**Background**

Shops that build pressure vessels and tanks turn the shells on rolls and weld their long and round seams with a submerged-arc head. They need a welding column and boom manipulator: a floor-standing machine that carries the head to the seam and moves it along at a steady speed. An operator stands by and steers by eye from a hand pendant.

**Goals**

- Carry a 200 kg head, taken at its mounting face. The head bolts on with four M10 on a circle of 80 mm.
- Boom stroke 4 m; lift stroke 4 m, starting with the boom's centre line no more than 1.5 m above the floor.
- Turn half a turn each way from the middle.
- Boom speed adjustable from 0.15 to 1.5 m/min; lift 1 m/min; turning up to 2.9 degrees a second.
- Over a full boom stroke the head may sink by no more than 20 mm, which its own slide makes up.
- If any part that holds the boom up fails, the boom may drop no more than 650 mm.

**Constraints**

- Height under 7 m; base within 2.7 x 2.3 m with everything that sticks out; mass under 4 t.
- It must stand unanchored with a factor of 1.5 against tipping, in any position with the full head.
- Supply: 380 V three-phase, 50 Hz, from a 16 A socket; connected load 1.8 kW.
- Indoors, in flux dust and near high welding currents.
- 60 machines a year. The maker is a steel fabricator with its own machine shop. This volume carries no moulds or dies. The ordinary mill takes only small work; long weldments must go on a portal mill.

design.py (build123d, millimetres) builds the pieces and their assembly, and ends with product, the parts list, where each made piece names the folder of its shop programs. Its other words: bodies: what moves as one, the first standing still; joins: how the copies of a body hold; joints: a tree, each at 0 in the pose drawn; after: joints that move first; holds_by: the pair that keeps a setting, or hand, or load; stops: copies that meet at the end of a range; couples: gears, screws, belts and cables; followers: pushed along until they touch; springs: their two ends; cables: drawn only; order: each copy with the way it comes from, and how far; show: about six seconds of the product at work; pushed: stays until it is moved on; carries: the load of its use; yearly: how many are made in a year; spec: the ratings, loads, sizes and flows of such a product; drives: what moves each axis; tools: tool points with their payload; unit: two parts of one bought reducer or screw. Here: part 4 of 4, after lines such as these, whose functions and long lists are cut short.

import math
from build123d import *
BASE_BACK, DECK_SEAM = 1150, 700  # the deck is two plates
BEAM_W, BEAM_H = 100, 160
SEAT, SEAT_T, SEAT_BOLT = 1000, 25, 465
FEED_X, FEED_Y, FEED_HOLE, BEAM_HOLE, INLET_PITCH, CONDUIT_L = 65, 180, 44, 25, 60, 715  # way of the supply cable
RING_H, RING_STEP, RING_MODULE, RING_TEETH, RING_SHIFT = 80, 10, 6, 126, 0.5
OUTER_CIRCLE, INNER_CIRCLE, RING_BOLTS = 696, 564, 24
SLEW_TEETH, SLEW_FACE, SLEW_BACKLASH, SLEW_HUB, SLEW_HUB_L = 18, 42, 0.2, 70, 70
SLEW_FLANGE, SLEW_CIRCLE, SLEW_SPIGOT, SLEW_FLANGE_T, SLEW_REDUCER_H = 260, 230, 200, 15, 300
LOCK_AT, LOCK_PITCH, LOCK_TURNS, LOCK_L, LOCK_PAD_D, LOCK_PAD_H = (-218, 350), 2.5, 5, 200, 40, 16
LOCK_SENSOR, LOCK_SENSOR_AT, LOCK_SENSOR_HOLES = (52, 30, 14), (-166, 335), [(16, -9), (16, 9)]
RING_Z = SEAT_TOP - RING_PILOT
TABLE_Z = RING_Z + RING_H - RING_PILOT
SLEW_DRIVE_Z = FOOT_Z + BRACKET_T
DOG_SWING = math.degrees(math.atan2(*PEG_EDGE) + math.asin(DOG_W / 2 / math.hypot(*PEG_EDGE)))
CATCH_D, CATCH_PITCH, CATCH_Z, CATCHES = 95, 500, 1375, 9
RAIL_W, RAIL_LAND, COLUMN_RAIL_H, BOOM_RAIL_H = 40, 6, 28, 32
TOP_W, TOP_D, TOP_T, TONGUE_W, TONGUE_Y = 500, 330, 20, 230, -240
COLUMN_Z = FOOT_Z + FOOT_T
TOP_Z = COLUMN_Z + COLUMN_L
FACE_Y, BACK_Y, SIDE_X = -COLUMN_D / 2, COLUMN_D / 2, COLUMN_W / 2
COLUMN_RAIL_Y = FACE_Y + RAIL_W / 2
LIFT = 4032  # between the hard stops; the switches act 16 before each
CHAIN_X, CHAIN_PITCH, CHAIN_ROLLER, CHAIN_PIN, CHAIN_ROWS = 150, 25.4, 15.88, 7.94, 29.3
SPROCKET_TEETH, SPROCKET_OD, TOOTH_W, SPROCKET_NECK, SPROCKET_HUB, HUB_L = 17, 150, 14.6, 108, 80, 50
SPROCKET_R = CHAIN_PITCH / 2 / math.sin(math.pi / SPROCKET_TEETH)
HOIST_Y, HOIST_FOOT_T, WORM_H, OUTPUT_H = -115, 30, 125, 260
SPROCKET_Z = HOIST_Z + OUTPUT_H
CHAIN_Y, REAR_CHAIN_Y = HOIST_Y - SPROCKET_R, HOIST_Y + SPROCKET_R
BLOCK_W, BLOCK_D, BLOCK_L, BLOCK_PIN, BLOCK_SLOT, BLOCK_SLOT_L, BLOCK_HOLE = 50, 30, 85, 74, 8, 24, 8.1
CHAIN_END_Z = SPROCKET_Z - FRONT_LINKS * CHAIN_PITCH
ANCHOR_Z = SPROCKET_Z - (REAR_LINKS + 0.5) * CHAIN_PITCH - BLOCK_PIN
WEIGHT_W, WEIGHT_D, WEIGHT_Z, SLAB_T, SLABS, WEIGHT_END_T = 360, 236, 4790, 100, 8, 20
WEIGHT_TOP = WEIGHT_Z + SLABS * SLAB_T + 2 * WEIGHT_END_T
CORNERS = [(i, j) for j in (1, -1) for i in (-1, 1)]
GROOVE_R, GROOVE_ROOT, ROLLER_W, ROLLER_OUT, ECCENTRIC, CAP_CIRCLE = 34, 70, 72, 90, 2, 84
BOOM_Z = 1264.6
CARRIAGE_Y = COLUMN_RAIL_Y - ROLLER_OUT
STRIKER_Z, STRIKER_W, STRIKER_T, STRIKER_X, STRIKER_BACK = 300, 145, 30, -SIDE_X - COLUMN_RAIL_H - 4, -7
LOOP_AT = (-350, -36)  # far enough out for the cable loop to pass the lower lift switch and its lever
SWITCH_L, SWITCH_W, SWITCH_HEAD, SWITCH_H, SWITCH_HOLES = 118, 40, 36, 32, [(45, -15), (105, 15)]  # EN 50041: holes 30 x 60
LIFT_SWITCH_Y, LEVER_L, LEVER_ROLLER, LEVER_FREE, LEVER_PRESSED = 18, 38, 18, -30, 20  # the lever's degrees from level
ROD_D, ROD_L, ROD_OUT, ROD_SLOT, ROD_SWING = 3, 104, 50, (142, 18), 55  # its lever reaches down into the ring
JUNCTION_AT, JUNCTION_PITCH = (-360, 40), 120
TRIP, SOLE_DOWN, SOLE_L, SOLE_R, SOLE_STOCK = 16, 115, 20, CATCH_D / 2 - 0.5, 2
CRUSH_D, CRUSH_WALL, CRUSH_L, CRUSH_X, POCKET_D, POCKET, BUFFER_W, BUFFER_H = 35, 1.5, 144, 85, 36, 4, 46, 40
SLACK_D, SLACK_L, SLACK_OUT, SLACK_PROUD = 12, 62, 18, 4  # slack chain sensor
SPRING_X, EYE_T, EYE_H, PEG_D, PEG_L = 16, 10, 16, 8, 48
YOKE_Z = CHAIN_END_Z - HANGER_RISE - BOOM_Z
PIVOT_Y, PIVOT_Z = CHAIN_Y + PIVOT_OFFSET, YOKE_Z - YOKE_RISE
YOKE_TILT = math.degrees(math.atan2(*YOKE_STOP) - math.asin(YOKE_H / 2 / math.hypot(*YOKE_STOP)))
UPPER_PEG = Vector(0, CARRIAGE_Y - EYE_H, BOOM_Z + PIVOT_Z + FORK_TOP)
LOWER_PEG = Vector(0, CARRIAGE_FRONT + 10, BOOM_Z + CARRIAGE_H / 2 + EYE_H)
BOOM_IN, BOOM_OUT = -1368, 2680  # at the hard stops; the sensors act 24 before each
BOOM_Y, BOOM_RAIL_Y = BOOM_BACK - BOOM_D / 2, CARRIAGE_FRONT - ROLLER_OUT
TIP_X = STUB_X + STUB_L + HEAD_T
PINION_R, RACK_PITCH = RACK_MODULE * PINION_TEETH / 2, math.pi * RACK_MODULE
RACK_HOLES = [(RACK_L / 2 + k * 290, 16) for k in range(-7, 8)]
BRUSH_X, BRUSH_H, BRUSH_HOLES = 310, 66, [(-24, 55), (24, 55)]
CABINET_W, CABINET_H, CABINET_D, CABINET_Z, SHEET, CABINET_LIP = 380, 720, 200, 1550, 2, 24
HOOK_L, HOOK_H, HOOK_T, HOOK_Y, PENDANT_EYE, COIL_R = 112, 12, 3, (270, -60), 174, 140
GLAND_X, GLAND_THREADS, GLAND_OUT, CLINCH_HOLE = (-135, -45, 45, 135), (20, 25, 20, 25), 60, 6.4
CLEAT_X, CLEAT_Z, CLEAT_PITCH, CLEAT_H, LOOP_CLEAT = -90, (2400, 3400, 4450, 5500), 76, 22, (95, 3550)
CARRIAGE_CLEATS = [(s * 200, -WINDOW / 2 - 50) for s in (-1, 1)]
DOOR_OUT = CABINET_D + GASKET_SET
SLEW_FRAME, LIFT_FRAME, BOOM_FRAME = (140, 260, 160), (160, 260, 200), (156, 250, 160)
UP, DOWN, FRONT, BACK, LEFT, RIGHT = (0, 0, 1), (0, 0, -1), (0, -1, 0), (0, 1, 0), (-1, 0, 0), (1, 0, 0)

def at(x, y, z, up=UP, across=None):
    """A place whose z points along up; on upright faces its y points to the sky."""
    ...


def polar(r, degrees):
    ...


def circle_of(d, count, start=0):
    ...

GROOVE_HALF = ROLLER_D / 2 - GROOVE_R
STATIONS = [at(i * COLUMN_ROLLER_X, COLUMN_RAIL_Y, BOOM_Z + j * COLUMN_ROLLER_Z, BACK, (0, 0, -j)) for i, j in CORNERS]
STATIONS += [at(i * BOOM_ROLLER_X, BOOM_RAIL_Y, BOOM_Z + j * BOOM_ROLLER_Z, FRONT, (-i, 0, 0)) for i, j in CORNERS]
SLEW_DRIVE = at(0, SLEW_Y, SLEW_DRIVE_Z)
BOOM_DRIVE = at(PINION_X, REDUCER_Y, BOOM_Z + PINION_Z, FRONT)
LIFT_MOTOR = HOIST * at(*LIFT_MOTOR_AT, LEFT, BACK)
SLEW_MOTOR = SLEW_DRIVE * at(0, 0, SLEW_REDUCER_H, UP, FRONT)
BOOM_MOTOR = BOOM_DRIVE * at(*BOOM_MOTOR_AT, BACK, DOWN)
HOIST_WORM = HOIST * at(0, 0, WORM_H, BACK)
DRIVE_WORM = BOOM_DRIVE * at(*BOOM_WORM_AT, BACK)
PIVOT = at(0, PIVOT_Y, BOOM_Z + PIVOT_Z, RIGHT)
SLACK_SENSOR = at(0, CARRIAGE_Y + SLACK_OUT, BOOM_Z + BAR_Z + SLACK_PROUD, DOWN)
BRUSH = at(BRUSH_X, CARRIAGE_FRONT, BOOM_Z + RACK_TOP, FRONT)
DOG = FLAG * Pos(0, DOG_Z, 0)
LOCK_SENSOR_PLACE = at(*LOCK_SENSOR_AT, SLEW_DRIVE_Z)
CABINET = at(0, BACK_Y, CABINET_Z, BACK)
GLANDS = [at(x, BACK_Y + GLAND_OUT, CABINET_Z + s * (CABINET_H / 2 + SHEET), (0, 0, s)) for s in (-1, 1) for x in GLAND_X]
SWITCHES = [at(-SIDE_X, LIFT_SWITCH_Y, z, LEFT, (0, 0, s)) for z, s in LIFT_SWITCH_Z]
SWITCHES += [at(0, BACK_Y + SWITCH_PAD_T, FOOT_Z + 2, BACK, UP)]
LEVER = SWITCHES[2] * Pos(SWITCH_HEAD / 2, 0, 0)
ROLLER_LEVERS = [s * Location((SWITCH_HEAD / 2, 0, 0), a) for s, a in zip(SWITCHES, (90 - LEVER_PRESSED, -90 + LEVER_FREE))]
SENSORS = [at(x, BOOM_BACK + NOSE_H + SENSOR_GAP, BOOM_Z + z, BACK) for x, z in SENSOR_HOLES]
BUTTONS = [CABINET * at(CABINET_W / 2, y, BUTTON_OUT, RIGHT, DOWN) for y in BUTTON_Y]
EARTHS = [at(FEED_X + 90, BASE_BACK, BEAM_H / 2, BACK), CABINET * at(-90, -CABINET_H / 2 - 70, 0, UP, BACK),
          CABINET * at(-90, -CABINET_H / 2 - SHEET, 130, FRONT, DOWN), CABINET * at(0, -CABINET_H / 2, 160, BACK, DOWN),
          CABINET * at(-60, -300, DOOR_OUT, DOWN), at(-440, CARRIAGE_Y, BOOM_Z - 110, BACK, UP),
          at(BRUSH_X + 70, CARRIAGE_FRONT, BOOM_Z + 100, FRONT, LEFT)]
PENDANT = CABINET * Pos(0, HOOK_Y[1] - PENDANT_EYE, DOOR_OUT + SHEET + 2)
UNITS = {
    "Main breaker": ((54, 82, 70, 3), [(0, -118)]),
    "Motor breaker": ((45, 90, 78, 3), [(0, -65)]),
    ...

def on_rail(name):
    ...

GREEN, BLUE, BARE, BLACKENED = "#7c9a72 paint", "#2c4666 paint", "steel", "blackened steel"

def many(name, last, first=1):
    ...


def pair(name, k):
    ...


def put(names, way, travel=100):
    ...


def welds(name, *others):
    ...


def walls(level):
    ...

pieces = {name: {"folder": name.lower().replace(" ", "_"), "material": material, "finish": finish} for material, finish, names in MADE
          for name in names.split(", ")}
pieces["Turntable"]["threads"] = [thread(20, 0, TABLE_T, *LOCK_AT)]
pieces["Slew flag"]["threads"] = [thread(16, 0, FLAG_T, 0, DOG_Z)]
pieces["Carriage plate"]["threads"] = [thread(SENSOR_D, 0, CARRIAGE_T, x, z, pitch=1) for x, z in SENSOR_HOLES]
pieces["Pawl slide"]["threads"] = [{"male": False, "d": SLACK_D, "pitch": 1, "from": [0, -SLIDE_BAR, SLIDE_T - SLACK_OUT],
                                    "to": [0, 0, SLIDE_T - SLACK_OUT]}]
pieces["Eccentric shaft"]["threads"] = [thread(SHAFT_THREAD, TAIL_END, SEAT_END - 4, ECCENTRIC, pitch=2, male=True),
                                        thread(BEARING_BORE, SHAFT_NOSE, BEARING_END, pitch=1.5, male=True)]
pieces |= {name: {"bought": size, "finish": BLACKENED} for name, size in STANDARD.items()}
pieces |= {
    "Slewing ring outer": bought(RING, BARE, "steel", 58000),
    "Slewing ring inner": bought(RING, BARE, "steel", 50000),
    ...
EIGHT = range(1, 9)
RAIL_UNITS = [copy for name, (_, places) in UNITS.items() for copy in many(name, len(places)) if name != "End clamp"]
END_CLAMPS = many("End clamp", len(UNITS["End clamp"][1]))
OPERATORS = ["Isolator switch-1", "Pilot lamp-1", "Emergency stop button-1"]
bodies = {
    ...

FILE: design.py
    **{name.lower(): [f"{name}-1"] for name in ("Slew rotor", "Lift worm", "Lift rotor", "Boom worm", "Boom rotor", "Switch lever")},
    "slew dog": ["Slew dog-1"],
    "slew lock": ["Slew lock screw-1", "Lock pad-1", "Lock disc-1", *many("Disc nut", 2)],
    **{f"roller lever {k}": [f"Roller lever-{k}"] for k in (1, 2)},
    **{f"chain block {k}": [f"Chain block-{k}"] for k in (1, 2)},
    "yoke": ["Yoke-1", *many("Keeper pin", 2)],
    "sprockets": ["Lift shaft-1", *many("Sprocket key", 2), *many("Sprocket", 2), *many("Shaft end cap", 2), *many("Shaft end screw", 2)],
    "counterweight": [*many("Weight end plate", 2), *many("Weight slab", SLABS), *many("Tension rod", 2), *many("Tension nut", 6),
                      *many("Weight anchor", 2),
                      *many("Guide pad", 8), *many("Pad sleeve", 16), *many("Pad bolt", 16)],
    "carriage": [
        "Carriage plate-1", "Striker-1", "Edge screw-1", *many("Buffer lug", 2), *many("Crush tube", 2), *many("Guide screw", 2),
        "Pawl slide-1", "Pawl pivot-1", *many("Cross pin", 2), "Slack sensor-1", "Slack sensor nut-1", "Peg eye-1", "Grooved peg-1",
        *many("Trip spring", 2), *many("Eccentric shaft", 8), *many("Shaft washer", 8), *many("Shaft nut", 8), *many("Bearing cone", 16),
        *many("Bearing washer", 8), *many("Bearing nut", 8), "Drive adapter-1", *many("Adapter washer", 4), *many("Adapter bolt", 4),
        *many("Reducer screw", 4), *many("Reducer nut", 4), "Boom reducer-1", "Boom motor-1", *many("Boom sensor", 2),
        *many("Sensor nut", 2), "Junction box-1", *many("Junction screw", 2), *many("Cable cleat", 7, 6), *many("Cleat screw", 14, 11),
        "Relief gland-3", *many("Earth stud", 7, 6), *many("Earth lug", 7, 6), *many("Earth nut", 7, 6), "Earth brush-1",
        *many("Brush screw", 2)],
    "arrester": ["Pawl-1", "Peg eye-2", "Grooved peg-2", "Clevis pin-1", "Retaining clip-1"],
    "boom pinion": ["Boom shaft-1", "Boom key-1", "Boom pinion-1", "Pinion end cap-1", "Pinion screw-1"],
    "boom": ["Boom tube-1", *many("Boom rail", 2), *many("Boom end plate", 2), "Rack strip-1", "Rack-1",
             *many("Rack screw", len(RACK_HOLES)), *many("Boom stop", 2),
             *many("Stop screw", 4), "Stub flange-1", "Stub tube-1", "Head plate-1", *many("Stub bolt", 4)],
    **{f"roller {k}": [f"V roller-{k}", *pair("Bearing cup", k), f"Lip seal-{k}", f"Roller cap-{k}", *many("Cap screw", 3 * k, 3 * k - 2),
                       f"Grease nipple-{k}"] for k in EIGHT},
}

# MAG fillet and butt welds; the decks are stitch welded, cabinet and pegs TIG welded, the earth studs stud welded.
joins = [
    *[j for k in (1, 2) for j in welds(f"Side beam-{k}", "Front beam-1", "Rear beam-1", f"Beam cap-{k}",
                                       f"Beam cap-{k + 2}", "Deck-1", "Rear deck-1")],
    *welds("Cross beam-1", *many("Tie beam", 2), "Tapped boss-4"), *welds("Cross beam-2", *many("Tie beam", 2), "Tapped boss-5"),
    *welds("Tie beam-1", "Front beam-1", "Rear beam-1", "Slew flag-1", *many("Tapped boss", 3)),
    *welds("Tie beam-2", "Front beam-1", "Rear beam-1", "Slew flag-1", *many("Tapped boss", 8, 6)),
    *welds("Front beam-1", "Deck-1", *pair("Lifting lug", 1)), *welds("Rear beam-1", "Rear deck-1", *pair("Lifting lug", 2)),
    *welds("Deck-1", "Rear deck-1"),
    *[[lower, upper, "weld"] for lower, upper in zip(walls("Lower"), walls("Upper"))],
    *[j for level in ("Lower", "Upper") for k in (1, 2)
      for j in welds(f"{level} column side-{k}", *walls(level)[:2], f"Column rail-{k}") + welds(f"{level} column face-1", f"Column rail-{k}")],
    *[j for k in (1, 2) for j in welds(f"Lower column side-{k}", f"Gusset-{k}") + welds(f"Upper column side-{k}", f"Top lug-{k}")],
    *welds("Foot plate-1", *walls("Lower"), *many("Gusset", 4)),
    *welds("Lower column back-1", *pair("Gusset", 2), "Switch pad-1", "Earth stud-2"),
    *welds("Rear beam-1", *many("Anchor tab", 2), "Earth stud-1"), *welds("Gland plate-1", *pair("Earth stud", 2)),
    *welds("Cabinet cover-1", *many("Pendant hook", 2), "Earth stud-5"), *welds("Carriage plate-1", *many("Earth stud", 7, 6)),
    *welds("Top plate-1", *many("Tongue rib", 2)),
    *[[f"Weight anchor-{k}", f"Tension rod-{k}", "weld"] for k in (1, 2)],
    *welds("Carriage plate-1", "Striker-1", *many("Buffer lug", 2), "Peg eye-1"), *welds("Pawl-1", "Peg eye-2"),
    *welds("Boom tube-1", *many("Boom rail", 2), *many("Boom end plate", 2), "Rack strip-1"),
    *welds("Stub tube-1", "Stub flange-1", "Head plate-1"),
    *welds("Cabinet body-1", *many("Gland plate", 2)), *welds("Slew bracket-1", "Pinion guard-1"),
    *[[f"Grooved peg-{k}", f"Peg eye-{k}", "weld"] for k in (1, 2)], *[[pin, "Pawl slide-1", "press"] for pin in many("Cross pin", 2)],
    *[[pin, "Yoke-1", "press"] for pin in many("Keeper pin", 2)], ["Retaining clip-1", "Clevis pin-1", "snap"],
    *[[ring, f"V roller-{k}", "press"] for k in EIGHT for ring in (*pair("Bearing cup", k), f"Lip seal-{k}")],
    *[[nut, "Cabinet body-1", "press"] for nut in many("Clinch nut", 6)], *[[vent, "Cabinet body-1", "snap"] for vent in many("Vent filter", 2)],
    *[[nut, "Mounting panel-1", "press"] for nut in many("Clinch nut", 14, 7)],
    *[[f"{name}-{k}", f"DIN rail-{row + 1}", "snap"] for name, (_, places) in UNITS.items()
      for k, (row, _) in enumerate(places, 1)],
    *[[part, "Cabinet cover-1", "glue"] for part in ("Cover gasket-1", *many("Cover spacer", 6))],
    ["Conduit-1", "Rear beam-1", "glue"], ["Lock pad-1", "Slew lock screw-1", "snap"], ["Pendant-1", "Pendant hook-2", "rests"],
]


def roller_steps(k):
    """Cups and seal are pressed home in the bare roller; then the shaft slips in."""
    out, back = (BACK, FRONT) if k <= 4 else (FRONT, BACK)
    behind = [f"Bearing cup-{2 * k - 1}", f"Bearing cone-{2 * k - 1}", f"Lip seal-{k}", f"Eccentric shaft-{k}"]
    before = [f"Bearing cone-{2 * k}", f"Bearing washer-{k}", f"Bearing nut-{k}", f"Roller cap-{k}", many("Cap screw", 3 * k, 3 * k - 2),
              f"Grease nipple-{k}"]
    return {"group": f"roller unit {k}", "steps": [{"put": [f"V roller-{k}"]}, put(f"Bearing cup-{2 * k}", out),
                                                   *[put(part, back) for part in behind], *[put(part, out) for part in before]]}


def earth_steps(k, *path):
    return [{"put": [f"Earth {part}-{k}"], "path": path} for part in ("stud", "lug", "nut")]


order = [
    {"put": ["Tie beam-1"]}, put(many("Cross beam", 2), RIGHT), put("Tie beam-2", RIGHT), put(many("Tapped boss", 8), UP, 200),
    put("Slew flag-1", UP, 200),
    put("Front beam-1", FRONT), put("Rear beam-1", BACK), put("Side beam-1", LEFT), put("Side beam-2", RIGHT),
    put(pair("Beam cap", 1), FRONT), put(pair("Beam cap", 2), BACK), put(pair("Lifting lug", 1), FRONT), put(pair("Lifting lug", 2), BACK),
    put("Deck-1", UP, 150), put("Rear deck-1", UP), put(many("Anchor tab", 2), BACK), *earth_steps(1, (0, 120, 0)),
    put("Relief gland-1", FRONT), put("Conduit-1", BACK, 850), put("Supply inlet-1", BACK), put(many("Inlet screw", 4), BACK),
    put("Dog washer-1", BACK), put("Slew dog-1", BACK), put("Dog pivot-1", BACK), put(many("Dog stop screw", 2), BACK),
    put("Deck cover-1", UP), put(many("Hatch bolt", 4), UP),
    {"group": "slewing unit", "steps": [
        {"put": ["Seat plate-1"]}, put(["Slewing ring inner-1", "Slewing ring outer-1"], UP), put(many("Outer ring bolt", RING_BOLTS), UP, 120),
        put("Turntable-1", UP), put(many("Inner ring bolt", RING_BOLTS), DOWN, 150), put("Peg spacer-1", DOWN, 150),
        put("Peg screw-1", DOWN, 150), put("Grease nipple-9", UP)]},
    put("@slewing unit", UP, 200), put(many("Seat washer", 8), UP, 150), put(many("Seat bolt", 8), UP, 200),
    {"group": "counterweight", "steps": [
        {"put": ["Weight end plate-1"]}, *[put(slab, UP) for slab in many("Weight slab", SLABS)], put("Weight end plate-2", UP),
        put(many("Tension rod", 2), UP, 1000),
        put(pair("Tension nut", 1), DOWN), put(pair("Tension nut", 2), DOWN), put(pair("Tension nut", 3), UP, 150),
        put(many("Weight anchor", 2), UP),
        put(many("Guide pad", 4), DOWN), put(many("Pad sleeve", 8), DOWN), put(many("Pad bolt", 8), DOWN),
        put(many("Guide pad", 8, 5), UP, 200), put(many("Pad sleeve", 16, 9), UP, 220), put(many("Pad bolt", 16, 9), UP, 220)]},
    # The walls' butts are bevelled, welded and dressed flush on both sides before the box is shut; so is the seam under each rail.
    *[{"group": f"wall {k}", "steps": [{"put": [lower]}, put(upper, UP)]}
      for k, (lower, upper) in enumerate(zip(walls("Lower"), walls("Upper")), 1)],
    {"group": "column", "steps": [
        {"put": ["@wall 1"]}, put("@wall 3", BACK), put("@wall 4", BACK), put("@wall 2", BACK),
        put("Column rail-1", LEFT), put("Column rail-2", RIGHT),
        # The box is now flame-straightened and stress-relieved, and its rails are portal-milled while the cutter can run out at both ends.
        # Foot, gussets, lugs and pad are welded beyond the rollers' travel; the foot is then portal-milled square to the rails.
        put("Foot plate-1", DOWN), put("Gusset-1", LEFT, 200), put("Gusset-2", RIGHT, 200), put(pair("Gusset", 2), BACK, 150),
        put("Top lug-1", LEFT), put("Top lug-2", RIGHT), put("Switch pad-1", BACK, 150), *earth_steps(2, (0, 150, 0))]},
    put("@column", UP), put(many("Foot washer", 10), UP), put(many("Foot bolt", 10), UP), put("Relief gland-2", UP),
    put("Lift stop-1", LEFT), put(pair("Lift stop screw", 1), LEFT),
    put(["Limit switch-1", "Roller lever-1"], LEFT), put(pair("Switch screw", 1), LEFT),
    {"put": ["Slew switch-1", "Switch lever-1"], "path": [(0, 0, 120), (0, 300, 0)]}, put(pair("Switch screw", 3), BACK),
    *[{"group": f"peg {k}", "steps": [{"put": [f"Peg eye-{k}"]}, put(f"Grooved peg-{k}", RIGHT, 50)]} for k in (1, 2)],
    {"group": "pawl", "steps": [{"put": ["Pawl-1"]}, put("@peg 2", FRONT)]},
    {"group": "arrester", "steps": [
        {"put": ["Pawl slide-1"]}, put("@pawl", BACK, 150), put("Pawl pivot-1", RIGHT, 200), put(many("Cross pin", 2), BACK),
        put("Slack sensor-1", DOWN), put("Slack sensor nut-1", DOWN),
        put("Yoke-1", RIGHT, 300), put("Clevis pin-1", BACK), put("Retaining clip-1", RIGHT, 50),
        put("Chain block-1", LEFT), put("Chain block-2", RIGHT), put(many("Keeper pin", 2), BACK)]},
    *[roller_steps(k) for k in EIGHT],
    {"group": "carriage", "steps": [
        {"put": ["Carriage plate-1"]}, put(["Striker-1", *many("Buffer lug", 2)], BACK), put("@peg 1", FRONT),
        *earth_steps(6, (0, 300, 0)), *earth_steps(7, (0, -100, 0)), put("Edge screw-1", RIGHT),
        put(many("Crush tube", 2), DOWN), {"put": ["@arrester"], "path": [(0, 0, -2 * POCKET), (0, 300, 0)]},
        put(many("Guide screw", 2), DOWN, 220),
        {"put": many("Trip spring", 2), "in_place": "opened"},  # stretched and hooked over the pegs
        put(many("Cable cleat", 7, 6), BACK, 300), put(many("Cleat screw", 14, 11), BACK, 300), put("Relief gland-3", DOWN),
        put("Junction box-1", BACK, 300), put(many("Junction screw", 2), BACK, 300),
        put("Earth brush-1", FRONT), put(many("Brush screw", 2), FRONT),
        *[put(f"@roller unit {k}", BACK if k <= 4 else FRONT) for k in EIGHT],
        put(many("Shaft washer", 4), FRONT), put(many("Shaft nut", 4), FRONT),
        put(many("Shaft washer", 8, 5), BACK), put(many("Shaft nut", 8, 5), BACK)]},
    # Until the chains are on, the counterweight is slung through the chain ways, and the carriage stands on its stop with the pawl tied back.
    put("@counterweight", UP, 1600), put("@carriage", UP, 5200),
    put("Column cover-1", LEFT), put(many("Hatch bolt", 8, 5), LEFT), put("Column cover-2", RIGHT), put(many("Hatch bolt", 12, 9), RIGHT),
    put("Lift stop-2", LEFT), put(pair("Lift stop screw", 2), LEFT),
    put(["Limit switch-2", "Roller lever-2"], LEFT), put(pair("Switch screw", 2), LEFT),
    {"group": "top", "steps": [{"put": ["Top plate-1"]}, put(many("Tongue rib", 2), DOWN)]},
    put("@top", UP), put(many("Top washer", 4), UP), put(many("Top bolt", 4), UP),
    {"group": "hoist", "steps": [{"put": ["Lift reducer-1", "Lift motor-1", "Lift rotor-1", "Lift worm-1", "Lift shaft-1"]},
                                 put(many("Sprocket key", 2), FRONT, 150)]},
    put("@hoist", UP), put(many("Hoist bolt", 4), UP, 70), put("Sprocket-1", LEFT, 300), put("Sprocket-2", RIGHT),
    put("Shaft end cap-1", LEFT), put("Shaft end screw-1", LEFT), put("Shaft end cap-2", RIGHT), put("Shaft end screw-2", RIGHT),
    {"put": many("Chain", 2), "in_place": "threaded"},
    {"group": "stub", "steps": [{"put": ["Stub tube-1"]}, put("Stub flange-1", LEFT), put("Head plate-1", RIGHT)]},
    {"group": "boom", "steps": [
        {"put": ["Boom tube-1"]}, put("Boom rail-1", UP), put("Boom rail-2", DOWN), put("Rack strip-1", BACK),
        put("Boom end plate-1", LEFT), put("Boom end plate-2", RIGHT),
        # The boom is now flame-straightened and stress-relieved; its rails and rack strip are then portal-milled in one setting.
        put("Rack-1", BACK), put(many("Rack screw", len(RACK_HOLES)), BACK), put("@stub", RIGHT), put(many("Stub bolt", 4), RIGHT, 280)]},
    put("@boom", LEFT, 2900), put(many("Boom stop", 2), BACK), put(many("Stop screw", 4), BACK),
    {"group": "boom drive", "steps": [
        {"put": ["Boom reducer-1", "Boom motor-1", "Boom rotor-1", "Boom worm-1", "Boom shaft-1"]}, put("Drive adapter-1", FRONT),
        put(["Reducer nut-1", "Reducer nut-3"], LEFT), put(["Reducer nut-2", "Reducer nut-4"], RIGHT, 150),
        put(many("Reducer screw", 4), FRONT),
        put("Boom key-1", RIGHT), put("Boom pinion-1", FRONT), put("Pinion end cap-1", FRONT), put("Pinion screw-1", FRONT)]},
    put("@boom drive", BACK, 500), put(many("Adapter washer", 4), BACK, 300), put(many("Adapter bolt", 4), BACK, 300),
    put(many("Boom sensor", 2), BACK, 300), put(many("Sensor nut", 2), BACK, 300),
    {"group": "slew drive", "steps": [
        {"put": ["Slew bracket-1"]}, put("Pinion guard-1", DOWN),
        put(["Slew reducer-1", "Slew motor-1", "Slew rotor-1", "Slew shaft-1"], UP, 150),
        *[{"put": [f"Slew drive bolt-{k}"], "path": [(0, 0, 40), (x, y, 0)]} for k, (x, y) in enumerate(circle_of(SLEW_CIRCLE, 6), 1)],
        put("Slew key-1", FRONT, 200),
        put("Slew pinion-1", DOWN), put("Shaft end cap-3", DOWN), put("Shaft end screw-3", DOWN)]},
    put("@slew drive", BACK, 1000), put(many("Bracket washer", 4), UP), put(many("Bracket bolt", 4), UP),
    put("Lock sensor-1", UP), put(many("Sensor screw", 2), UP),
    {"group": "slew lock", "steps": [{"put": ["Slew lock screw-1"]}, put("Disc nut-2", DOWN, 200), put("Lock disc-1", DOWN, 200),
                                     put("Disc nut-1", DOWN, 200)]},
    put("Lock pad-1", BACK, 200), put("@slew lock", UP, 150),
    {"group": "cabinet", "steps": [
        {"put": ["Cabinet body-1"]}, {"put": many("Clinch nut", 6), "path": [(0, -10, 0), (0, 0, CABINET_H)]}, put("Gland plate-1", DOWN),
        put("Gland plate-2", UP),
        put(pair("Cable gland", 1) + pair("Small gland", 1), DOWN), put(pair("Gland nut", 1) + pair("Small gland nut", 1), UP, 30),
        put(pair("Cable gland", 2) + pair("Small gland", 2), UP), put(pair("Gland nut", 2) + pair("Small gland nut", 2), DOWN, 30),
        *earth_steps(3, (0, 0, -60)), *earth_steps(4, (0, 0, 20), (0, 100, 0)), put(many("Vent filter", 2), RIGHT)]},
    {"group": "panel", "steps": [
        {"put": ["Mounting panel-1"]}, put(many("Clinch nut", 14, 7), FRONT), put(many("DIN rail", 4), BACK),
        put(many("DIN screw", 8), BACK), put(RAIL_UNITS, BACK), put(END_CLAMPS, BACK, 160)]},
    {"group": "cover", "steps": [
        {"put": ["Cabinet cover-1"]}, put(many("Pendant hook", 2), BACK), *earth_steps(5, (0, -60, 0)), put("Cover gasket-1", FRONT),
        put(many("Cover spacer", 6), FRONT)]},
    put("@cabinet", BACK), put(many("Panel spacer", 4), BACK, 220), put("@panel", BACK, 220), put(many("Panel bolt", 4), BACK, 220),
    put(OPERATORS, LEFT), {"put": many("Bezel nut", 3), "path": [(50, 0, 0), (0, 100, 0)]},
    put("@cover", BACK), put(many("Cover screw", 6), BACK), {"put": ["Pendant-1"], "path": [(0, 0, HOOK_H + 2), (0, 150, 0)]},
    put(many("Cable cleat", 4), BACK), put(many("Cleat screw", 8), BACK), put("Cable cleat-5", LEFT), put(pair("Cleat screw", 5), LEFT),
]


def on(body, place, point, way):
    """A cable's point and direction, given in a piece's own coordinates."""
    start = (place * Pos(point)).position
    return [body, start, (place * Pos(Vector(point) + way)).position - start]


def cable(d, *points, finish="black rubber"):
    return {"d": d, "finish": finish, "through": list(points)}


def terminal(name, k=1, side=1, x=0, leaving=True):
    """The upper (side 1) or lower row of a rail unit's terminals."""
    _, h, d, _ = UNITS[name][0]
    return on("column", on_rail(name)[k - 1], (x, side * 0.4 * h, 0.7 * d), UP if leaving else DOWN)


def wire(start, end, out=165, d=4):
    """Cores inside the cabinet: they arch over the units."""
    a, b = start[1], end[1]
    middle = Vector((a.X + b.X) / 2, BACK_Y + out, (a.Z + b.Z) / 2)
    return cable(d, start, ["column", middle, Vector(b.X - a.X, 0, b.Z - a.Z).normalized()], ["column", b, -end[2]], finish="red plastic")


def button(k, x):
    return on("column", BUTTONS[k], (x, 0, -45), DOWN)


def earth(k, *points, body="column"):
    """A green and yellow lead that ends in earth lug k."""
    return cable(5, *points, on(body, EARTHS[k - 1], (21, 0, 4.5), LEFT), finish="green plastic")


def coil():
    """Six turns of the pendant's 8 m cable, on the upper hook."""
    turns = [(*polar(COIL_R, 90 + 90 * k), DOOR_OUT + 20 + 3.1 * k, polar(1, 180 + 90 * k)) for k in range(26)]
    return [on("column", CABINET, (x, HOOK_Y[0] + 6 - COIL_R + y, z), (*way, 0)) for x, y, z, way in turns]


def under_window(z):
    return [["carriage", (x + e, CARRIAGE_Y + 10, BOOM_Z + level + z), RIGHT] for x, level in CARRIAGE_CLEATS for e in (-12, 12)]


def out_of(k, x, strip="Terminal strip", aside=0):
    """From a strip at x out through gland k."""
    top = k > 4
    over = [on("column", CABINET, (-GLAND_X[k - 5], y, 178), BACK) for y in (-90, 250)] if top else []
    return [terminal(strip, 1, 1 if top else -1, x), *over, on("column", GLANDS[k - 1], (aside, 0, -12), UP),
            on("column", GLANDS[k - 1], (aside, 0, 35), UP)]


def up_the_back(x, count):
    return [["column", (CLEAT_X + x, BACK_Y + 10, z + e), UP] for z in CLEAT_Z[:count] for e in (-12, 12)]


def into_switch(k):
    return on("column", SWITCHES[k - 1], (SWITCH_L + 18, 0, 16), LEFT)


def into_motor(place, d, body="column"):
    return on(body, place, (d / 2 + 20, 62, 72), FRONT)


def chain_line(x):
    """The pitch line of a chain, along which it pulls."""
    wrap = [["column", (x, HOIST_Y - polar(SPROCKET_R, a)[0], SPROCKET_Z + polar(SPROCKET_R, a)[1]), (0, *polar(1, 90 - a))]
            for a in range(0, 181, 45)]
    return cable(6, ["carriage", (x, CHAIN_Y, CHAIN_END_Z), UP], *wrap,
                 ["counterweight", (x, REAR_CHAIN_Y, ANCHOR_Z + BLOCK_PIN), DOWN], finish=BLACKENED)


JUNCTION = at(JUNCTION_AT[0], CARRIAGE_Y, BOOM_Z + JUNCTION_AT[1], BACK)
# Rails: 380 V three-phase from the inlet, 16 A, through isolator, main breaker and main contactor (Contactor-1); the motors take 4.7 A together.
#        24 V DC from the power supply, 4 A: coils of 0.2 A each, relays, sensors, lamp and pendant.
# Lift motor 0.75 kW, 2.0 A, and its brake (rectifier in the terminal box): motor breaker, reversing contactor, load monitor, cable 4 x 2.5.
# Slew motor 0.37 kW, 1.1 A: Inverter-2, 3 to 35 Hz (21 to 250 mm/s at full reach), ramps of 2 s, torque held to 110%; it lifts the brake
#        by Contactor-2 and lets it fall at rest; cable 7 x 1.5.
# Boom motor 0.55 kW, 1.6 A: Inverter-1, 5 to 52 Hz, ramps of 1 s, torque held to 35%, which is within its reducer's rating;
#        loop cable 12 x 1.5 to the junction box, then 4 x 1.5.
# Each end has a contact that blocks its own way only: the limit switches in the reversing contactor's coils, the slew switch in Inverter-2's
# run inputs (quick stop in 0.5 s), the boom sensors in Inverter-1's (Relay-1, -2; Relay-3 latches the travel).
# The lock sensor takes away Inverter-2's enable. The slack sensor holds Relay-4, which lies in the coil for lowering.
# Both emergency stops, the phase relay and the load monitor (set to 8 kN at the sprockets; the work takes 3) lie in the main contactor's
# holding circuit: they cut all drives, and the brakes fall in.
# The terminal strip takes 22 power and earth cores, the control strip 33. Base, column, cabinet, cover and carriage each have an earth stud
# and a lead, and the boom a brush on its rack. The welding head brings its own insulated mount.
cables = [
    chain_line(-CHAIN_X), chain_line(CHAIN_X),
    cable(15, ["base", (FEED_X, BASE_BACK, BEAM_H / 2), FRONT], ["base", (FEED_X, SEAT_BOLT - 90, BEAM_H / 2), FRONT],
          ["base", (170, 0, 40), FRONT], ["base", (0, -160, 40), LEFT],
          ["base", (-170, 0, 50), BACK], ["base", (-70, 70, 70), (1, -0.3, 0.2)], ["column", (0, 0, 140), UP],
          ["column", (FEED_X, 100, 190), BACK],
          ["column", (FEED_X, FEED_Y, TABLE_Z - 5), UP], ["column", (FEED_X, FEED_Y, COLUMN_Z + 40), UP],
          on("column", GLANDS[3], (0, 0, 35), DOWN), on("column", GLANDS[3], (0, 0, -12), DOWN),
          terminal("Terminal strip", 1, -1, -70, False)),
    cable(12, *out_of(2, -20), ["column", (150, 300, 800), DOWN], into_motor(SLEW_MOTOR, SLEW_FRAME[0])),
    cable(7, *out_of(3, 25, "Control strip", 2.8), into_switch(3)),
    cable(5, *out_of(3, 40, "Control strip", -3.7), ["column", (-70, 230, 700), DOWN], ["column", (-90, 280, SLEW_DRIVE_Z + 70), (0, 1, -2)],
          on("column", LOCK_SENSOR_PLACE, (LOCK_SENSOR[0] / 2 - 8, -LOCK_SENSOR[1] / 2 - 6, LOCK_SENSOR[2] / 2), BACK)),
    cable(12, *out_of(5, 52, "Control strip"), ["column", (-135, 300, CABINET_Z + 480), BACK], *coil(),
          on("column", PENDANT, (-COIL_R, -180, 45), FRONT),
          on("column", PENDANT, (-COIL_R / 2, -250, 35), RIGHT), on("column", PENDANT, (0, -170, 27), BACK)),
    cable(6, *out_of(1, 55, "Control strip"), ["column", (-185, 175, CABINET_Z - 450), (-1, -0.7, 0)],
          ["column", (-SIDE_X - 12, 125, CABINET_Z - 445), FRONT], into_switch(1)),

    cable(16, *out_of(6, -10), *up_the_back(-20, 2), ["column", (-175, 175, LOOP_CLEAT[1] + 170), LEFT],
          ["column", (-SIDE_X - 22, 145, LOOP_CLEAT[1] + 110), (0, -1, -2)],
          ["column", (-SIDE_X - 10, LOOP_CLEAT[0] + 20, LOOP_CLEAT[1] + 12), DOWN],
          ["column", (-SIDE_X - 10, LOOP_CLEAT[0] + 20, LOOP_CLEAT[1] - 12), DOWN],
          ["carriage", (-SIDE_X - 12, LOOP_CLEAT[0] + 20, BOOM_Z + STRIKER_Z - 60), DOWN],
          ["carriage", (-SIDE_X - 81, 40, BOOM_Z + STRIKER_Z - 162), (-1, -1.1, 0)],
          ["carriage", (*LOOP_AT, BOOM_Z + STRIKER_Z - 60), UP], ["carriage", (*LOOP_AT, BOOM_Z + STRIKER_Z + 40), UP],
          ["carriage", (LOOP_AT[0] - 24, -92, BOOM_Z + STRIKER_Z + 100), (-1, -2.3, 0)],
          ["carriage", (LOOP_AT[0] - 48, -148, BOOM_Z + STRIKER_Z + 40), DOWN],
          on("carriage", JUNCTION, (0, 80, 26), FRONT)),
    cable(6, *out_of(7, 30, "Control strip"), *up_the_back(0, 4), ["column", (-170, BACK_Y + 10, TOP_Z - 80), LEFT],
          ["column", (-SIDE_X - 16, 120, TOP_Z - 80), FRONT], into_switch(2)),
    cable(14, *out_of(8, -70), *up_the_back(20, 4), ["column", (-120, TOP_D / 2 + 25, TOP_Z - 20), UP], into_motor(LIFT_MOTOR, LIFT_FRAME[0])),
    cable(14, on("carriage", JUNCTION, (0, -80, 26), FRONT), *under_window(-20), ["carriage", (400, 20, BOOM_Z - 170), (0, 0.5, 1)],
          ["carriage", (275, 28, BOOM_Z + 110), UP], into_motor(BOOM_MOTOR, BOOM_FRAME[0], "carriage")),
    cable(6, on("carriage", JUNCTION, (-32, -80, 14), FRONT), *under_window(0), ["carriage", (474, CARRIAGE_Y + 50, BOOM_Z - 200), UP],
          ["carriage", (470, CARRIAGE_Y + 85, BOOM_Z + 20), UP], on("carriage", SENSORS[1], (0, 0, 80), DOWN)),
    cable(6, on("carriage", JUNCTION, (32, -80, 35), FRONT), ["carriage", (-425, CARRIAGE_Y + 60, BOOM_Z - 80), (-1, 0.7, 0)],
          ["carriage", (-462, CARRIAGE_Y + 85, BOOM_Z + 20), UP], on("carriage", SENSORS[0], (0, 0, 80), DOWN)),
    cable(4, on("carriage", JUNCTION, (-32, 80, 14), BACK), ["carriage", (-270, CARRIAGE_Y + SLACK_OUT, BOOM_Z + 262), RIGHT],
          on("carriage", SLACK_SENSOR, (-5, 0, SLACK_L - 5), RIGHT)),
    earth(7, on("carriage", BRUSH, (0, BRUSH_H, 14), BACK), body="carriage"),
    earth(1, ["base", (FEED_X + 32, BASE_BACK + 12, BEAM_H / 2), RIGHT], body="base"),
    earth(2, on("column", EARTHS[2], (21, 0, 4.5), RIGHT)),
    earth(4, terminal("Terminal strip", 1, -1, -58)), earth(6, on("carriage", JUNCTION, (32, -80, 14), FRONT), body="carriage"),
    earth(5, terminal("Terminal strip", 1, -1, -32), on("column", CABINET, (110, -310, 150), UP)),
    wire(terminal("Terminal strip", 1, 1, -58), button(0, -4), d=6), wire(button(0, 4), terminal("Main breaker"), 120, 6),
    wire(terminal("Main breaker", 1, -1), terminal("Contactor"), 190, 6),
    wire(terminal("Main breaker", 1, -1, 18), terminal("Phase relay", 1, -1, -7), 125),
    wire(terminal("Phase relay"), terminal("Power supply"), 135),
    wire(terminal("Contactor", 1, -1, 6), terminal("Motor breaker"), 190),
    wire(terminal("Motor breaker", 1, -1), terminal("Reversing contactor"), 190),
    wire(terminal("Reversing contactor", 1, -1), terminal("Load monitor"), 190),
    wire(terminal("Load monitor", 1, -1, 6), terminal("Terminal strip", 1, 1, -20), 190),
    wire(terminal("Contactor", 1, -1, -6), terminal("Inverter", 2, -1, -18), 175),
    wire(terminal("Inverter", 2, -1, -30), terminal("Inverter", 1, -1, -18), 150),
    *[wire(terminal("Inverter", k, -1, 18), terminal("Terminal strip", 1, 1, 40 * k - 72), 150) for k in (1, 2)],
    wire(terminal("Contactor", 1, -1, 17), terminal("Contactor", 2), 135),
    wire(terminal("Contactor", 2, -1), terminal("Terminal strip", 1, 1, 30), 120),
    # 24 V: the holding circuit, by way of the pendant's stop; lamp; coils and inputs, each with its return
    wire(terminal("Power supply", 1, -1, 27), button(2, -4), 135, 3), wire(button(2, 4), terminal("Control strip", 1, 1, 15), 160, 3),
    wire(terminal("Control strip", 1, 1, 5), terminal("Phase relay", 1, -1), 190, 3),
    wire(terminal("Phase relay", 1, -1, 7), terminal("Load monitor", 1, -1, -17), 115, 3),
    wire(terminal("Load monitor", 1, -1, 17), terminal("Contactor", 1, 1, -17), 125, 3),
    wire(terminal("Contactor", 1, 1, 17), terminal("Power supply", 1, -1, -27), 115, 3),
    wire(terminal("Power supply", 1, -1, 9), button(1, -4), 135, 3), wire(button(1, 4), terminal("Power supply", 1, -1, -9), 135, 3),
    wire(terminal("Power supply", 1, -1), terminal("Control strip", 1, 1, -5), 190),
    *[wire(terminal("Relay", k, -1), terminal("Control strip", 1, 1, 10 * k - 55), 110, 3) for k in range(1, 5)],
    *[wire(terminal("Relay", k), terminal("Inverter", 1, -1, 6), 135, 3) for k in (1, 2, 3)],
    wire(terminal("Relay", 4), terminal("Reversing contactor", 1, 1, 39), 125, 3),
    *[wire(terminal("Reversing contactor", 1, -1, x), terminal("Control strip", 1, 1, -55), 110, 3) for x in (-39, 39)],
    wire(terminal("Inverter", 2, -1, 6), terminal("Control strip", 1, 1, 40), 160),
    wire(terminal("Inverter", 2, 1, 30), terminal("Contactor", 2, 1, 17), 150, 3),
]

PER_MM = 180 / math.pi  # degrees a millimetre, at a radius of 1
TREAD_R = GROOVE_R + (GROOVE_HALF + RAIL_LAND / 2) / 2
CATCH_LIFT = CATCH_Z + CATCH_PITCH - 40 - (BOOM_Z + PIVOT_Z - SOLE_DOWN)  # the sole is 40 under the second hole's middle
product = {
    "name": "Column and boom welding manipulator robot, 4 m x 4 m",
    "yearly": 60,
    "pieces": pieces,
    "bodies": bodies,
    "joins": joins,
    "joints": [
        {"name": "slew", "type": "hinge", "on": "base", "moves": "column", "at": [0, 0, RING_Z + RING_H / 2], "axis": UP,
         "range": [-180, 180]},
        {"name": "lift", "type": "slide", "on": "column", "moves": "carriage", "at": [0, COLUMN_RAIL_Y, BOOM_Z], "axis": UP,
         "range": [0, LIFT]},
        {"name": "reach", "type": "slide", "on": "carriage", "moves": "boom", "at": [0, BOOM_RAIL_Y, BOOM_Z], "axis": RIGHT,
         "range": [BOOM_IN, BOOM_OUT]},
        {"name": "slew pinion", "type": "hinge", "on": "column", "moves": "slew pinion", "at": SLEW_DRIVE.position, "axis": UP},
        {"name": "sprockets", "type": "hinge", "on": "column", "moves": "sprockets", "at": [0, HOIST_Y, SPROCKET_Z], "axis": LEFT},
        {"name": "boom pinion", "type": "hinge", "on": "carriage", "moves": "boom pinion", "at": BOOM_DRIVE.position, "axis": BACK},
        {"name": "slew rotor", "type": "hinge", "on": "column", "moves": "slew rotor", "at": SLEW_MOTOR.position, "axis": UP},
        {"name": "lift worm", "type": "hinge", "on": "column", "moves": "lift worm", "at": HOIST_WORM.position, "axis": BACK},
        {"name": "lift rotor", "type": "hinge", "on": "column", "moves": "lift rotor", "at": LIFT_MOTOR.position, "axis": LEFT},
        {"name": "boom worm", "type": "hinge", "on": "carriage", "moves": "boom worm", "at": DRIVE_WORM.position, "axis": UP},
        {"name": "boom rotor", "type": "hinge", "on": "carriage", "moves": "boom rotor", "at": BOOM_MOTOR.position, "axis": UP},
        {"name": "counterweight", "type": "slide", "on": "column", "moves": "counterweight", "at": [0, 0, WEIGHT_TOP], "axis": DOWN,
         "range": [0, LIFT]},
        # It trips at any height and catches in the next hole; "after" names one such height
        {"name": "arrester", "type": "hinge", "on": "carriage", "moves": "arrester", "at": PIVOT.position, "axis": RIGHT,
         "range": [0, TRIP],
         "holds_by": "load", "after": {"lift": CATCH_LIFT}},
        {"name": "yoke", "type": "hinge", "on": "arrester", "moves": "yoke", "at": [0, CHAIN_Y, BOOM_Z + YOKE_Z], "axis": BACK,
         "range": [-YOKE_TILT, YOKE_TILT], "holds_by": "load"},
        *[{"name": f"chain block {k}", "type": "hinge", "on": "yoke", "moves": f"chain block {k}", "at": [s * CHAIN_X, CHAIN_Y, BOOM_Z + YOKE_Z],
           "axis": RIGHT, "range": [-TRIP, 0], "holds_by": "load", "after": {"lift": CATCH_LIFT, "arrester": TRIP}}
          for k, s in ((1, -1), (2, 1))],
        *[{"name": f"roller lever {k}", "type": "hinge", "on": "column", "moves": f"roller lever {k}", "at": ROLLER_LEVERS[k - 1].position,
           "axis": axis, "range": [LEVER_FREE - drawn, LEVER_PRESSED + 10 - drawn]}
          for k, axis, drawn in ((1, RIGHT, LEVER_PRESSED), (2, LEFT, LEVER_FREE))],
        {"name": "slew dog", "type": "hinge", "on": "base", "moves": "slew dog", "at": DOG.position, "axis": BACK,
         "range": [-DOG_SWING, DOG_SWING]},
        {"name": "switch lever", "type": "hinge", "on": "column", "moves": "switch lever", "at": LEVER.position, "axis": BACK,
         "range": [-ROD_SWING, ROD_SWING]},
        {"name": "slew lock", "type": "screw", "on": "column", "moves": "slew lock", "at": [*LOCK_AT, TABLE_Z], "axis": DOWN,
         "pitch": LOCK_PITCH, "range": [0, 360 * LOCK_TURNS]},
        *[{"name": f"roller {k}", "type": "hinge", "on": "carriage", "moves": f"roller {k}", "at": s.position, "axis": BACK}
          for k, s in enumerate(STATIONS, 1)],
    ],
    "stops": [
        {"joint": "lift", "at": 0, "between": ["Striker-1", "Lift stop-1"]},
        {"joint": "lift", "at": LIFT, "between": ["Striker-1", "Lift stop-2"]},
        {"joint": "reach", "at": BOOM_OUT, "between": ["Boom stop-1", "Carriage plate-1"]},
        {"joint": "reach", "at": BOOM_IN, "between": ["Boom stop-2", "Carriage plate-1"]},
        {"joint": "arrester", "at": 0, "between": ["Pawl-1", "Carriage plate-1"]},
        {"joint": "arrester", "at": TRIP, "between": ["Pawl-1", "Lower column face-1"]},
        *[{"joint": "yoke", "at": s * YOKE_TILT, "between": ["Yoke-1", f"Buffer lug-{k}"]} for k, s in ((1, -1), (2, 1))],
        *[{"joint": "slew dog", "at": s * DOG_SWING, "between": ["Slew dog-1", f"Dog stop screw-{k}"]} for k, s in ((1, 1), (2, -1))],
        {"joint": "slew lock", "at": 360 * LOCK_TURNS, "between": ["Lock pad-1", "Seat plate-1"]},
    ],
    "couples": [
        {"follows": "slew pinion", "drive": "slew", "ratio": RING_TEETH / SLEW_TEETH, "between": ["Slew pinion-1", "Slewing ring outer-1"]},
        {"follows": "sprockets", "drive": "lift", "ratio": 360 / (SPROCKET_TEETH * CHAIN_PITCH), "cable": True},
        {"follows": "counterweight", "drive": "lift", "ratio": 1, "cable": True},
        {"follows": "boom pinion", "drive": "reach", "ratio": PER_MM / PINION_R, "between": ["Boom pinion-1", "Rack-1"]},
        {"follows": "slew rotor", "drive": "slew pinion", "ratio": 289, "between": ["Slew rotor-1", "Slew shaft-1"], "unit": True},
        {"follows": "lift worm", "drive": "sprockets", "ratio": 30, "between": ["Lift worm-1", "Lift shaft-1"], "unit": True},
        {"follows": "lift rotor", "drive": "lift worm", "ratio": 20, "between": ["Lift rotor-1", "Lift worm-1"], "unit": True},
        {"follows": "boom worm", "drive": "boom pinion", "ratio": 60, "between": ["Boom worm-1", "Boom shaft-1"], "unit": True},
        {"follows": "boom rotor", "drive": "boom worm", "ratio": -3, "between": ["Boom rotor-1", "Boom worm-1"], "unit": True},
        *[{"follows": f"roller {k}", "drive": "reach", "ratio": -j * PER_MM / TREAD_R,
           "between": [f"V roller-{k}", f"Boom rail-{1 + (j < 0)}"], "friction": True}
          for k, (_, j) in enumerate(CORNERS, 5)],
    ],
    # The slew switch's own spring brings its lever back to the middle, and the dog rights itself
    "followers": [{"joint": "switch lever", "between": ["Switch lever-1", "Slew flag-1"], "pushed": True},
                  {"joint": "slew dog", "between": ["Slew dog-1", "Peg screw-1"], "pushed": True},
                  *[{"joint": f"roller lever {k}", "between": [f"Roller lever-{k}", "Striker-1"], "toward": -1} for k in (1, 2)]],
    "springs": [{"copy": f"Trip spring-{k}", "from": ["carriage", LOWER_PEG + (s * SPRING_X, 0, 0)],
                 "to": ["arrester", UPPER_PEG + (s * SPRING_X, 0, 0)]} for k, s in ((1, -1), (2, 1))],
    # The reducers' ratings set the drives': 490 N m x 7, 1400 N m on a radius of 69, 140 N m on a radius of 30, each less its losses.
    "drives": [
        {"joint": "slew", "by": ["Slew motor-1", "Slew rotor-1"], "rated": 3000, "peak": 4500, "speed": 2.9, "brake": True},
        {"joint": "lift", "by": ["Lift motor-1", "Lift rotor-1"], "rated": 18000, "peak": 25000, "speed": 16.7, "brake": True},
        {"joint": "reach", "by": ["Boom motor-1", "Boom rotor-1"], "rated": 4000, "peak": 6000, "speed": 25, "brake": False},
    ],
    "tools": [{"on": "Head plate-1", "at": [TIP_X, BOOM_Y, BOOM_Z], "payload_kg": 200}],
    "carries": [{"on": ["Head plate-1"], "newtons": 1960}],
    "cables": cables,
    "order": order,
    "show": [
        {"move": {"lift": 2400, "reach": -600}, "seconds": 1.4},
        {"move": {"slew": -35}, "seconds": 0.8},
        {"move": {"lift": 2200}, "seconds": 0.4},
        {"move": {"reach": 2200}, "seconds": 2.2, "steady": True},
        {"move": {"slew": 0, "lift": 0, "reach": 0}, "seconds": 1.6},
    ],
    "spec": {"grams": 3200000, "volts": 380, "watts": 1800},
}
